Subject: Suction cup for our lid-handling robots

Hello,

We pack pressed steel lids with small robots and need our own round, extra-deep vacuum suction cup. It is a wearing part that our operators change often, so it must be cheap. We expect to use 20,000 a year.

The lids are lightly oiled. Some are flat, others are domed to an outside radius of 80 mm. Many have a button in the middle, up to 12 mm across and 6 mm high, which must sit inside the cup without touching anything. They may lie 2 degrees out of level. The robot knows their height, so the cup need not make up for that.

At 0.7 bar below atmosphere each cup must hold 67.6 N in a straight pull on flat work. The heaviest lid, flat or domed, puts 3.4 kg on one cup. We lift slowly from above and want a twofold reserve. The vacuum can reach 0.95 bar below atmosphere. The hall is between 5 and 60 °C.

The cup goes on our existing hollow connector, which has an M6 thread, a 7 mm stem and a flat head 16 mm across and 2 mm thick. Once it is tightened, 4.8 mm remains between the head and the holder's wide, flat face. The joint must be airtight, and operators must be able to change a cup by hand, without glue.

Each station has room for 45 mm across. From the holder's face to the lid we can allow 25 mm, including any stretch under load. Please stay under 10 g per cup, as the arms are small.

A small rubber-moulding firm will make it. Its presses have no side cores, and trimming is done by hand.

Regards,
Packing line engineering

## Design

**1. What the cup has to do**

- Holding 67.6 N at 0.07 MPa takes 67.6 / 0.07 = 966 mm², a sealed circle of 35.1 mm. The lip must keep that circle while it is being pulled.
- A 3.4 kg lid weighs 33.4 N, so a twofold reserve needs 66.8 N, on domed lids too.
- A lid 2° out of level differs by 38 × tan 2° = 1.3 mm across a 38 mm lip.
- The button needs 6 mm of free height below the connector's head.

**2. A deep bell, not a flat cup or a bellows**

A flat cup is the lightest and steadiest, but it has no room for the button under the 2 mm head. A bellows has the room at first. It closes as soon as vacuum comes, though, and brings the button up to the head. Its main gain is height compensation, which nobody needs here.

I choose a plain skirt under a straight, hollow body, 18.5 mm high in all. The bell's ceiling is 13 mm above the lip, so the head's underside is at 11 mm. On flat work the cup sinks about 1.8 mm until the face rests on the lid. That leaves 11 − 1.8 − 6 = 3.2 mm above the button. An 80 mm dome rises 2.29 mm inside the sealing edge, but the cup sinks only about 0.15 mm on it, which leaves 2.6 mm.

**3. A sealing edge with a little in hand**

The sealing edge is 38 mm across. Before it deforms it encloses 1,134 mm², which gives 79.4 N at 0.7 bar. A 36 mm edge would give 71.3 N, but on an 80 mm dome I estimate that only 64 N of it would be left. That is 64 / 33.4 = 1.9 times the heaviest lid, a little too low. In the same proportion the 38 mm edge keeps 64 × (38 / 36)² = 71 N there, a loss of 2 mm of diameter. Only 2.9 mm can be lost before the rating goes, so the lip must not draw inward.

Outside the edge a flat land runs to the 42 mm rim. This keeps the mould's parting line 2 mm away from the seal.

**4. A solid wedge for the skirt**

A thin skirt of even thickness would settle on the lid more softly. But the pull rolls the skirt inward, and on oiled steel little but its own stiffness resists that. I make it a full wedge instead. The outside slopes at 42° and the underside is nearly flat, so at the body's diameter the rubber is about 6.1 mm deep even before the blend adds to it. A 2 mm skirt at the same slope would measure 2 / cos 42° = 2.7 mm there and would roll far more easily. The wedge also leaves less air to draw out.

A 6 mm radius joins skirt and body, so that the bending is not concentrated in a sharp corner.

**5. An underside that seals on domes as well**

A single 8° face running in from the sealing edge would be the simplest to cut. At 11 mm from the axis it would be 8 × tan 8° = 1.12 mm high. An 80 mm ball resting on the edge is already 1.53 mm high there, so the ball would meet the face first and lift the lip.

I therefore start with a steeper lip cone, 20° from 38 to 33 mm across, and continue at 8° to the bell. The face is then 1.68 mm high at that point and clears the ball by 0.15 mm. The lip touches first.

**6. Grooves that keep the whole area working**

Under vacuum the face lies on the lid and supports it. On oiled steel it could also seal there. The vacuum would then act only inside the bell's rounded mouth, about 20 mm across, and hold some 22 N.

Six radial grooves, 0.4 mm deep and 1.1 mm wide, carry the vacuum outward. They end at 32 mm across, which leaves 2.9 mm of unbroken rubber before the sealing edge.

**7. The seat on the connector**

- **Bore:** 6.4 mm. The M6 thread passes freely and the 7 mm stem stretches the rubber by 9%, so it grips.
- **Neck:** 5.5 mm long in a 4.8 mm gap. Tightening squeezes it by 0.7 mm, or 13%, and seals it at both ends. No separate ring is needed.
- **Bell:** 18 mm across at the ceiling, 1 mm clear all round the head. With its 1 mm corner radius, the flat part of the ceiling just takes the 16 mm head.
- **Bearing pressure:** the head bears on about 158 mm², so the rated pull gives 67.6 / 158 = 0.43 MPa.
- **Collar:** 11.2 mm across and 2.2 mm high. It holds the roof off the wide holder face. At 3° of lean the edge of the body rises 13.2 × tan 3° = 0.7 mm. At least 1.5 mm is there even if the collar takes all the squeeze.

**8. Body walls and mass**

Ten grams at 1.2 g/cm³ allows 8.3 cm³ of rubber. The outline encloses 12.2 cm³, so a thick plug with a narrow bore is out. Bell, face and bore together take out 4.5 cm³. The body is 26.4 mm across, which leaves a wall of about 4.2 mm at the ceiling, under a 3.3 mm roof.

**9. Material**

Black nitrile rubber (NBR), 60 Shore A. Natural rubber swells in oil, and silicone tears more easily at the lip. Polyurethane would wear longer, but nitrile suits the maker's presses and the price.

**10. Making**

- Compression moulding. 20,000 a year is 80 per working day. At an assumed five-minute cycle, one cavity gives 96 in eight hours. An injection tool with runners would not pay.
- Three plates, parted square to the axis. The core forms the underside, bell and bore. The cavity plate forms the outside. The lid forms the collar's top.
- Every width, inside and out, shrinks or stays equal going up. The plates open straight and no side core is needed. The bell has 1° of draft.
- The seam runs round the collar 0.4 mm below its top, clear of the clamped face.
- The plates are turned. Only the core's 8° face is milled, which leaves the six ribs for the grooves standing.
- The cavity is cut about 2% oversize for shrinkage. Flash is torn off by hand at the rim, the collar and the top of the bore, where the lid shuts on the core.

**11. Fitting and changing**

1. Check lip and bore for nicks and flash.
2. Wet the connector and push it in from below, thread first, until its head meets the ceiling.
3. Screw it into the holder until it is fully tight, which squeezes the neck.
4. To change a cup, unscrew the connector and pull the old cup off the stem.

The connector is the customer's. The cup has no cables or hoses of its own; air leaves through grooves, bell and hollow connector.

**12. Check against the brief**

- **67.6 N on flat work:** to be tested. A 36 mm edge would hold about 69 N at 60 Shore A, but only about 66 N at 55, which misses. In proportion to the area, the 38 mm edge holds about 77 N and 74 N. Batches should be accepted from 58 Shore A upward, the hardness at which the domes are tested.
- **3.4 kg with twofold reserve:** to be tested on flat lids and on domes. On an 80 mm dome I estimate 71 N, or 71 / 33.4 = 2.1 times. Before release, sample cups of 58 Shore A must hold 66.8 N at 0.7 bar on that dome, oiled and at 60 °C.
- **80 mm domes:** the lip meets the work first, but by only 0.15 mm at nominal size. Sealing is to be tested.
- **Button:** about 2.6 mm clear above it on a dome and 3.2 mm on flat work, by geometry. At the sides a centred 12 mm button has (18 − 12) / 2 = 3 mm. Squash at 0.95 bar is to be tested.
- **2° out of level:** the cup is meant to lean 3°; to be tested.
- **45 mm across:** met at rest, to be tested under vacuum. The rim is 42 mm at rest, and 44.7 mm if the whole skirt swings 15° outward. That leaves 0.3 mm at nominal size, which moulding tolerance or a rest of flash can use up. Sample cups must be measured across the rim while they hold a flat lid.
- **25 mm to the lid:** to be tested. 18.5 − 0.7 mm, plus an estimated 3.8 mm of stretch at the rated pull, is 21.6 mm. That stretch is estimated for a 36 mm edge; a third more on the wider skirt would still give only 22.9 mm.
- **Under 10 g:** met. The nominal mass is 9 g; 7.67 cm³ of rubber at 1.2 g/cm³ gives 9.2 g. This holds only for a compound below 10 / 7.67 = 1.30 g/cm³, which the order to the maker must state.
- **Oil, 5 to 60 °C:** suits nitrile; life is to be tested.
- **Airtight joint, changed by hand without glue:** the fit provides for it; leakage is to be tested.
- **Plain presses:** met, with no side cores.
- **Cheap:** one piece and one mould; not costed.

The wedge has a price. It is stiffer to set down than a thin skirt, and it needs work that holds the lip flat. On flimsy sheet the lip could go oval and leak. The brief gives no sheet thickness, so this is still open: the customer must name the thinnest lid, and sample cups must hold it without leaking before release. If they leak, the skirt must be made thinner and its holding force proved again.

design.py (build123d, millimetres) builds the pieces and their assembly, and ends with product, the parts list, where each made piece names the folder of its shop programs. Its other words: bodies: what moves as one, the first standing still; order: each copy with the way it comes from, and how far; show: about six seconds of the product at work; stands: false if it is held, hung or bolted down; mounted: what a wall, door or bench holds; part_of: the larger machine; limbs: a latch, tab or flap that bends as part of its piece; yearly: how many are made in a year; spec: the ratings, loads, sizes and flows of such a product; tools: tool points with their payload.

FILE: design.py
"""Round extra-deep vacuum suction cup, 42 mm: one moulding in black NBR, 60 Shore A, sold without its connector."""

import math

from build123d import *


# Skirt and body
RIM_D = 42
HEIGHT = 18.5
LIP_EDGE = 0.5
SKIRT_SLOPE = 42
BODY_D = 26.4
BLEND_R = 6
SHOULDER_R = 3.2

# The bore passes the hollow connector's M6 thread and grips its 7 mm stem; the holder's face squeezes
# collar and neck by 0.7 mm against the connector's head, which seals them
COLLAR_D = 11.2
COLLAR_H = 2.2
COLLAR_EDGE_R = 0.1
BORE_D = 6.4
NECK_L = 5.5
LEAD_IN_R = 0.5

# Seam round the collar, where the mould's lid meets the cavity plate
SEAM_DROP = 0.4
SEAM_STEP = 0.05

# Suction cavity: a deep bell with an even wall, 3.9 cm3 with the connector in place. The connector's
# flat head, 16 x 2, goes in from below and carries the load on the bell's ceiling
BELL_D = 18
BELL_DRAFT = 1
BELL_CORNER_R = 1

# Underside: a flat land, the sealing edge, the lip's cone and a shallow face that supports the work.
# The skirt is a full wedge, whose hoop stiffness keeps the lip from drawing inward under load;
# the lip stands proud of the face, so that it stays pressed on work of 80 mm radius too
SEAL_D = 38
LIP_SLOPE = 20
LIP_BLEND_R = 4
FACE_D = 33
FACE_SLOPE = 8

# Radial grooves keep the vacuum under the face when it lies on the work; they end inside the lip
GROOVES = 6
GROOVE_R = 0.6
GROOVE_DEPTH = 0.4
GROOVE_END_D = 31  # to the centres of their round ends

# Elastic travel, in degrees
LIP_FLEX = 15  # outward, until the face lies on flat work
LIP_DRAW = 20  # inward, at pull-off under full vacuum
BODY_TILT = 3

GRAMS = 9
FULL_VACUUM_BAR = -0.95
HOLDING_N = 67.6  # at -0.7 bar on flat work: it takes a sealed circle of 35.1 mm, and the loaded lip keeps 37.4

PAYLOAD_KG = 3.4  # half the rated holding force, lifted slowly from above
CONNECTOR_THREAD_D = 6  # M6

SKIRT_RISE = math.tan(math.radians(SKIRT_SLOPE))
FACE_RISE = math.tan(math.radians(FACE_SLOPE))
ROOT_Z = LIP_EDGE + (RIM_D - BODY_D) / 2 * SKIRT_RISE
ROOF_Z = HEIGHT - COLLAR_H
SEAM_Z = HEIGHT - SEAM_DROP
COLLAR_TOP_D = COLLAR_D - 2 * SEAM_STEP
SEAT_Z = HEIGHT - NECK_L
FACE_Z = (SEAL_D - FACE_D) / 2 * math.tan(math.radians(LIP_SLOPE))
FACE_APEX_Z = FACE_Z + FACE_D / 2 * FACE_RISE
MOUTH_D = BELL_D + 2 * SEAT_Z * math.tan(math.radians(BELL_DRAFT))
GROOVE_L = GROOVE_END_D / 2 / math.cos(math.radians(FACE_SLOPE))

# The skirt swings as a whole about its root, where it leaves the body
FLEX_R = RIM_D / 2 * math.cos(math.radians(45))
FLEX_Z = LIP_EDGE + (RIM_D / 2 - FLEX_R) * SKIRT_RISE


def corners(sketch, diameter, *heights):
    """The corners of a half section that lie nearest to this diameter at these heights."""
    return [sketch.vertices().sort_by_distance((diameter / 2, z))[0] for z in heights]


def groove_form():
    """One round-ended groove, which runs down the face from the axis along +X."""
    along_face = Plane.XZ * Location((0, FACE_APEX_Z + GROOVE_DEPTH - GROOVE_R), -FACE_SLOPE)
    with BuildPart() as groove:
        with BuildSketch(along_face):
            SlotCenterPoint((GROOVE_L / 2, 0), (GROOVE_L, 0), 2 * GROOVE_R)
            split(bisect_by=Plane.XZ)
        revolve(axis=Axis.X.located(along_face))
    return groove.part


def make_cup():
    groove = groove_form()
    with BuildPart() as cup:
        # Lip, skirt, body and collar with its seam
        with BuildSketch(Plane.XZ) as outside:
            Polygon((0, 0), (RIM_D / 2, 0), (RIM_D / 2, LIP_EDGE), (BODY_D / 2, ROOT_Z), (BODY_D / 2, ROOF_Z),
                    (COLLAR_D / 2, ROOF_Z), (COLLAR_D / 2, SEAM_Z), (COLLAR_TOP_D / 2, SEAM_Z),
                    (COLLAR_TOP_D / 2, HEIGHT), (0, HEIGHT), align=None)
            fillet(corners(outside, BODY_D, ROOT_Z), BLEND_R)
            fillet(corners(outside, BODY_D, ROOF_Z), SHOULDER_R)
            fillet(corners(outside, COLLAR_TOP_D, HEIGHT), COLLAR_EDGE_R)
        revolve(axis=Axis.Z)

        # Lip cone, face, bell and neck: one open passage from the work to the vacuum line
        with BuildSketch(Plane.XZ) as inside:
            Polygon((0, 0), (SEAL_D / 2, 0), (FACE_D / 2, FACE_Z), (0, FACE_APEX_Z), align=None)
            Polygon((0, 0), (MOUTH_D / 2, 0), (BELL_D / 2, SEAT_Z), (0, SEAT_Z), align=None)
            Rectangle(BORE_D / 2, HEIGHT, align=Align.MIN)
            fillet(corners(inside, FACE_D, FACE_Z), LIP_BLEND_R)
            fillet(corners(inside, BELL_D, FACE_Z, SEAT_Z), BELL_CORNER_R)
            fillet(corners(inside, BORE_D, SEAT_Z), LEAD_IN_R)
        revolve(axis=Axis.Z, mode=Mode.SUBTRACT)

        # Vacuum grooves
        with PolarLocations(0, GROOVES, start_angle=180 / GROOVES):
            add(groove, mode=Mode.SUBTRACT)
    return cup.part


def lip_limb(name, turn):
    """A quarter of the lip: it bends outward as the skirt flattens on the work, and inward as the load pulls."""
    near, far, root, axis = (Vector(v).rotate(Axis.Z, turn) for v in
                             ((FLEX_R, -FLEX_R, -LIP_EDGE), (RIM_D, FLEX_R, ROOT_Z), (FLEX_R, 0, FLEX_Z), (0, -1, 0)))
    box = [list(map(min, near, far)), list(map(max, near, far))]
    return {"name": name, "of": "Cup-1", "box": box, "at": root, "axis": axis, "range": [-LIP_DRAW, LIP_FLEX]}


LIPS = {"Cup-lip right": 0, "Cup-lip back": 90, "Cup-lip left": 180, "Cup-lip front": 270}
TILT = "Cup-body tilt"

if __name__ == "__main__":
    assembly = Compound(children=[
        Location((0, 0, 0)) * make_cup(),  # Cup-1
    ])

product = {
    "name": "Vacuum suction cup, round, extra deep, 42 mm",
    "yearly": 20000,
    "part_of": "vacuum gripper of a handling robot",
    "stands": False,  # at work it hangs by its seat on the gripper's connector
    "mounted": ["Cup-1"],
    "pieces": {"Cup": {"folder": "cup", "material": "rubber NBR", "finish": "black rubber"}},
    "bodies": {"cup": ["Cup-1"]},
    # No drives: the host's vacuum bends the rubber, and the rubber springs back by itself
    "limbs": [
        *[lip_limb(name, turn) for name, turn in LIPS.items()],
        {"name": TILT, "of": "Cup-1", "box": [[-BODY_D, -BODY_D, ROOT_Z], [BODY_D, BODY_D, HEIGHT + COLLAR_H]],
         "at": [0, 0, ROOT_Z], "axis": [0, 1, 0], "range": [-BODY_TILT, BODY_TILT]},
    ],
    "tools": [{"on": "Cup-1", "at": [0, 0, 0], "payload_kg": PAYLOAD_KG}],
    "order": [{"put": ["Cup-1"]}],
    "show": [
        {"move": dict.fromkeys(LIPS, LIP_FLEX / 3), "seconds": 0.7},  # set down: the lip seals
        {"move": dict.fromkeys(LIPS, LIP_FLEX), "seconds": 0.6},  # vacuum: the skirt flattens
        {"move": dict.fromkeys(LIPS, -LIP_DRAW / 2), "seconds": 0.9},  # pull: the rated force draws the skirt down
        {"move": dict.fromkeys(LIPS, LIP_FLEX), "seconds": 0.6},  # hold: under the payload's weight it lies flat again
        {"move": {TILT: BODY_TILT}, "seconds": 0.8},  # carry: the body leans as the host speeds up and brakes
        {"move": {TILT: -BODY_TILT}, "seconds": 1.2},
        {"move": {TILT: 0}, "seconds": 0.6},
        {"move": dict.fromkeys(LIPS, 0), "seconds": 0.8},  # vent: the skirt springs back
    ],
    "spec": {
        "size": [RIM_D, RIM_D, HEIGHT],
        "grams": GRAMS,
        "flows": [{"of": "air", "bar": FULL_VACUUM_BAR, "in": [0, 0, LIP_EDGE], "out": [0, 0, ROOF_Z],
                   "bore": CONNECTOR_THREAD_D}],
        # The work pulls through the air pressure on the whole underside; one force
        "loads": [{"on": "Cup-1", "newtons": HOLDING_N, "way": [0, 0, -1]}],
    },
}
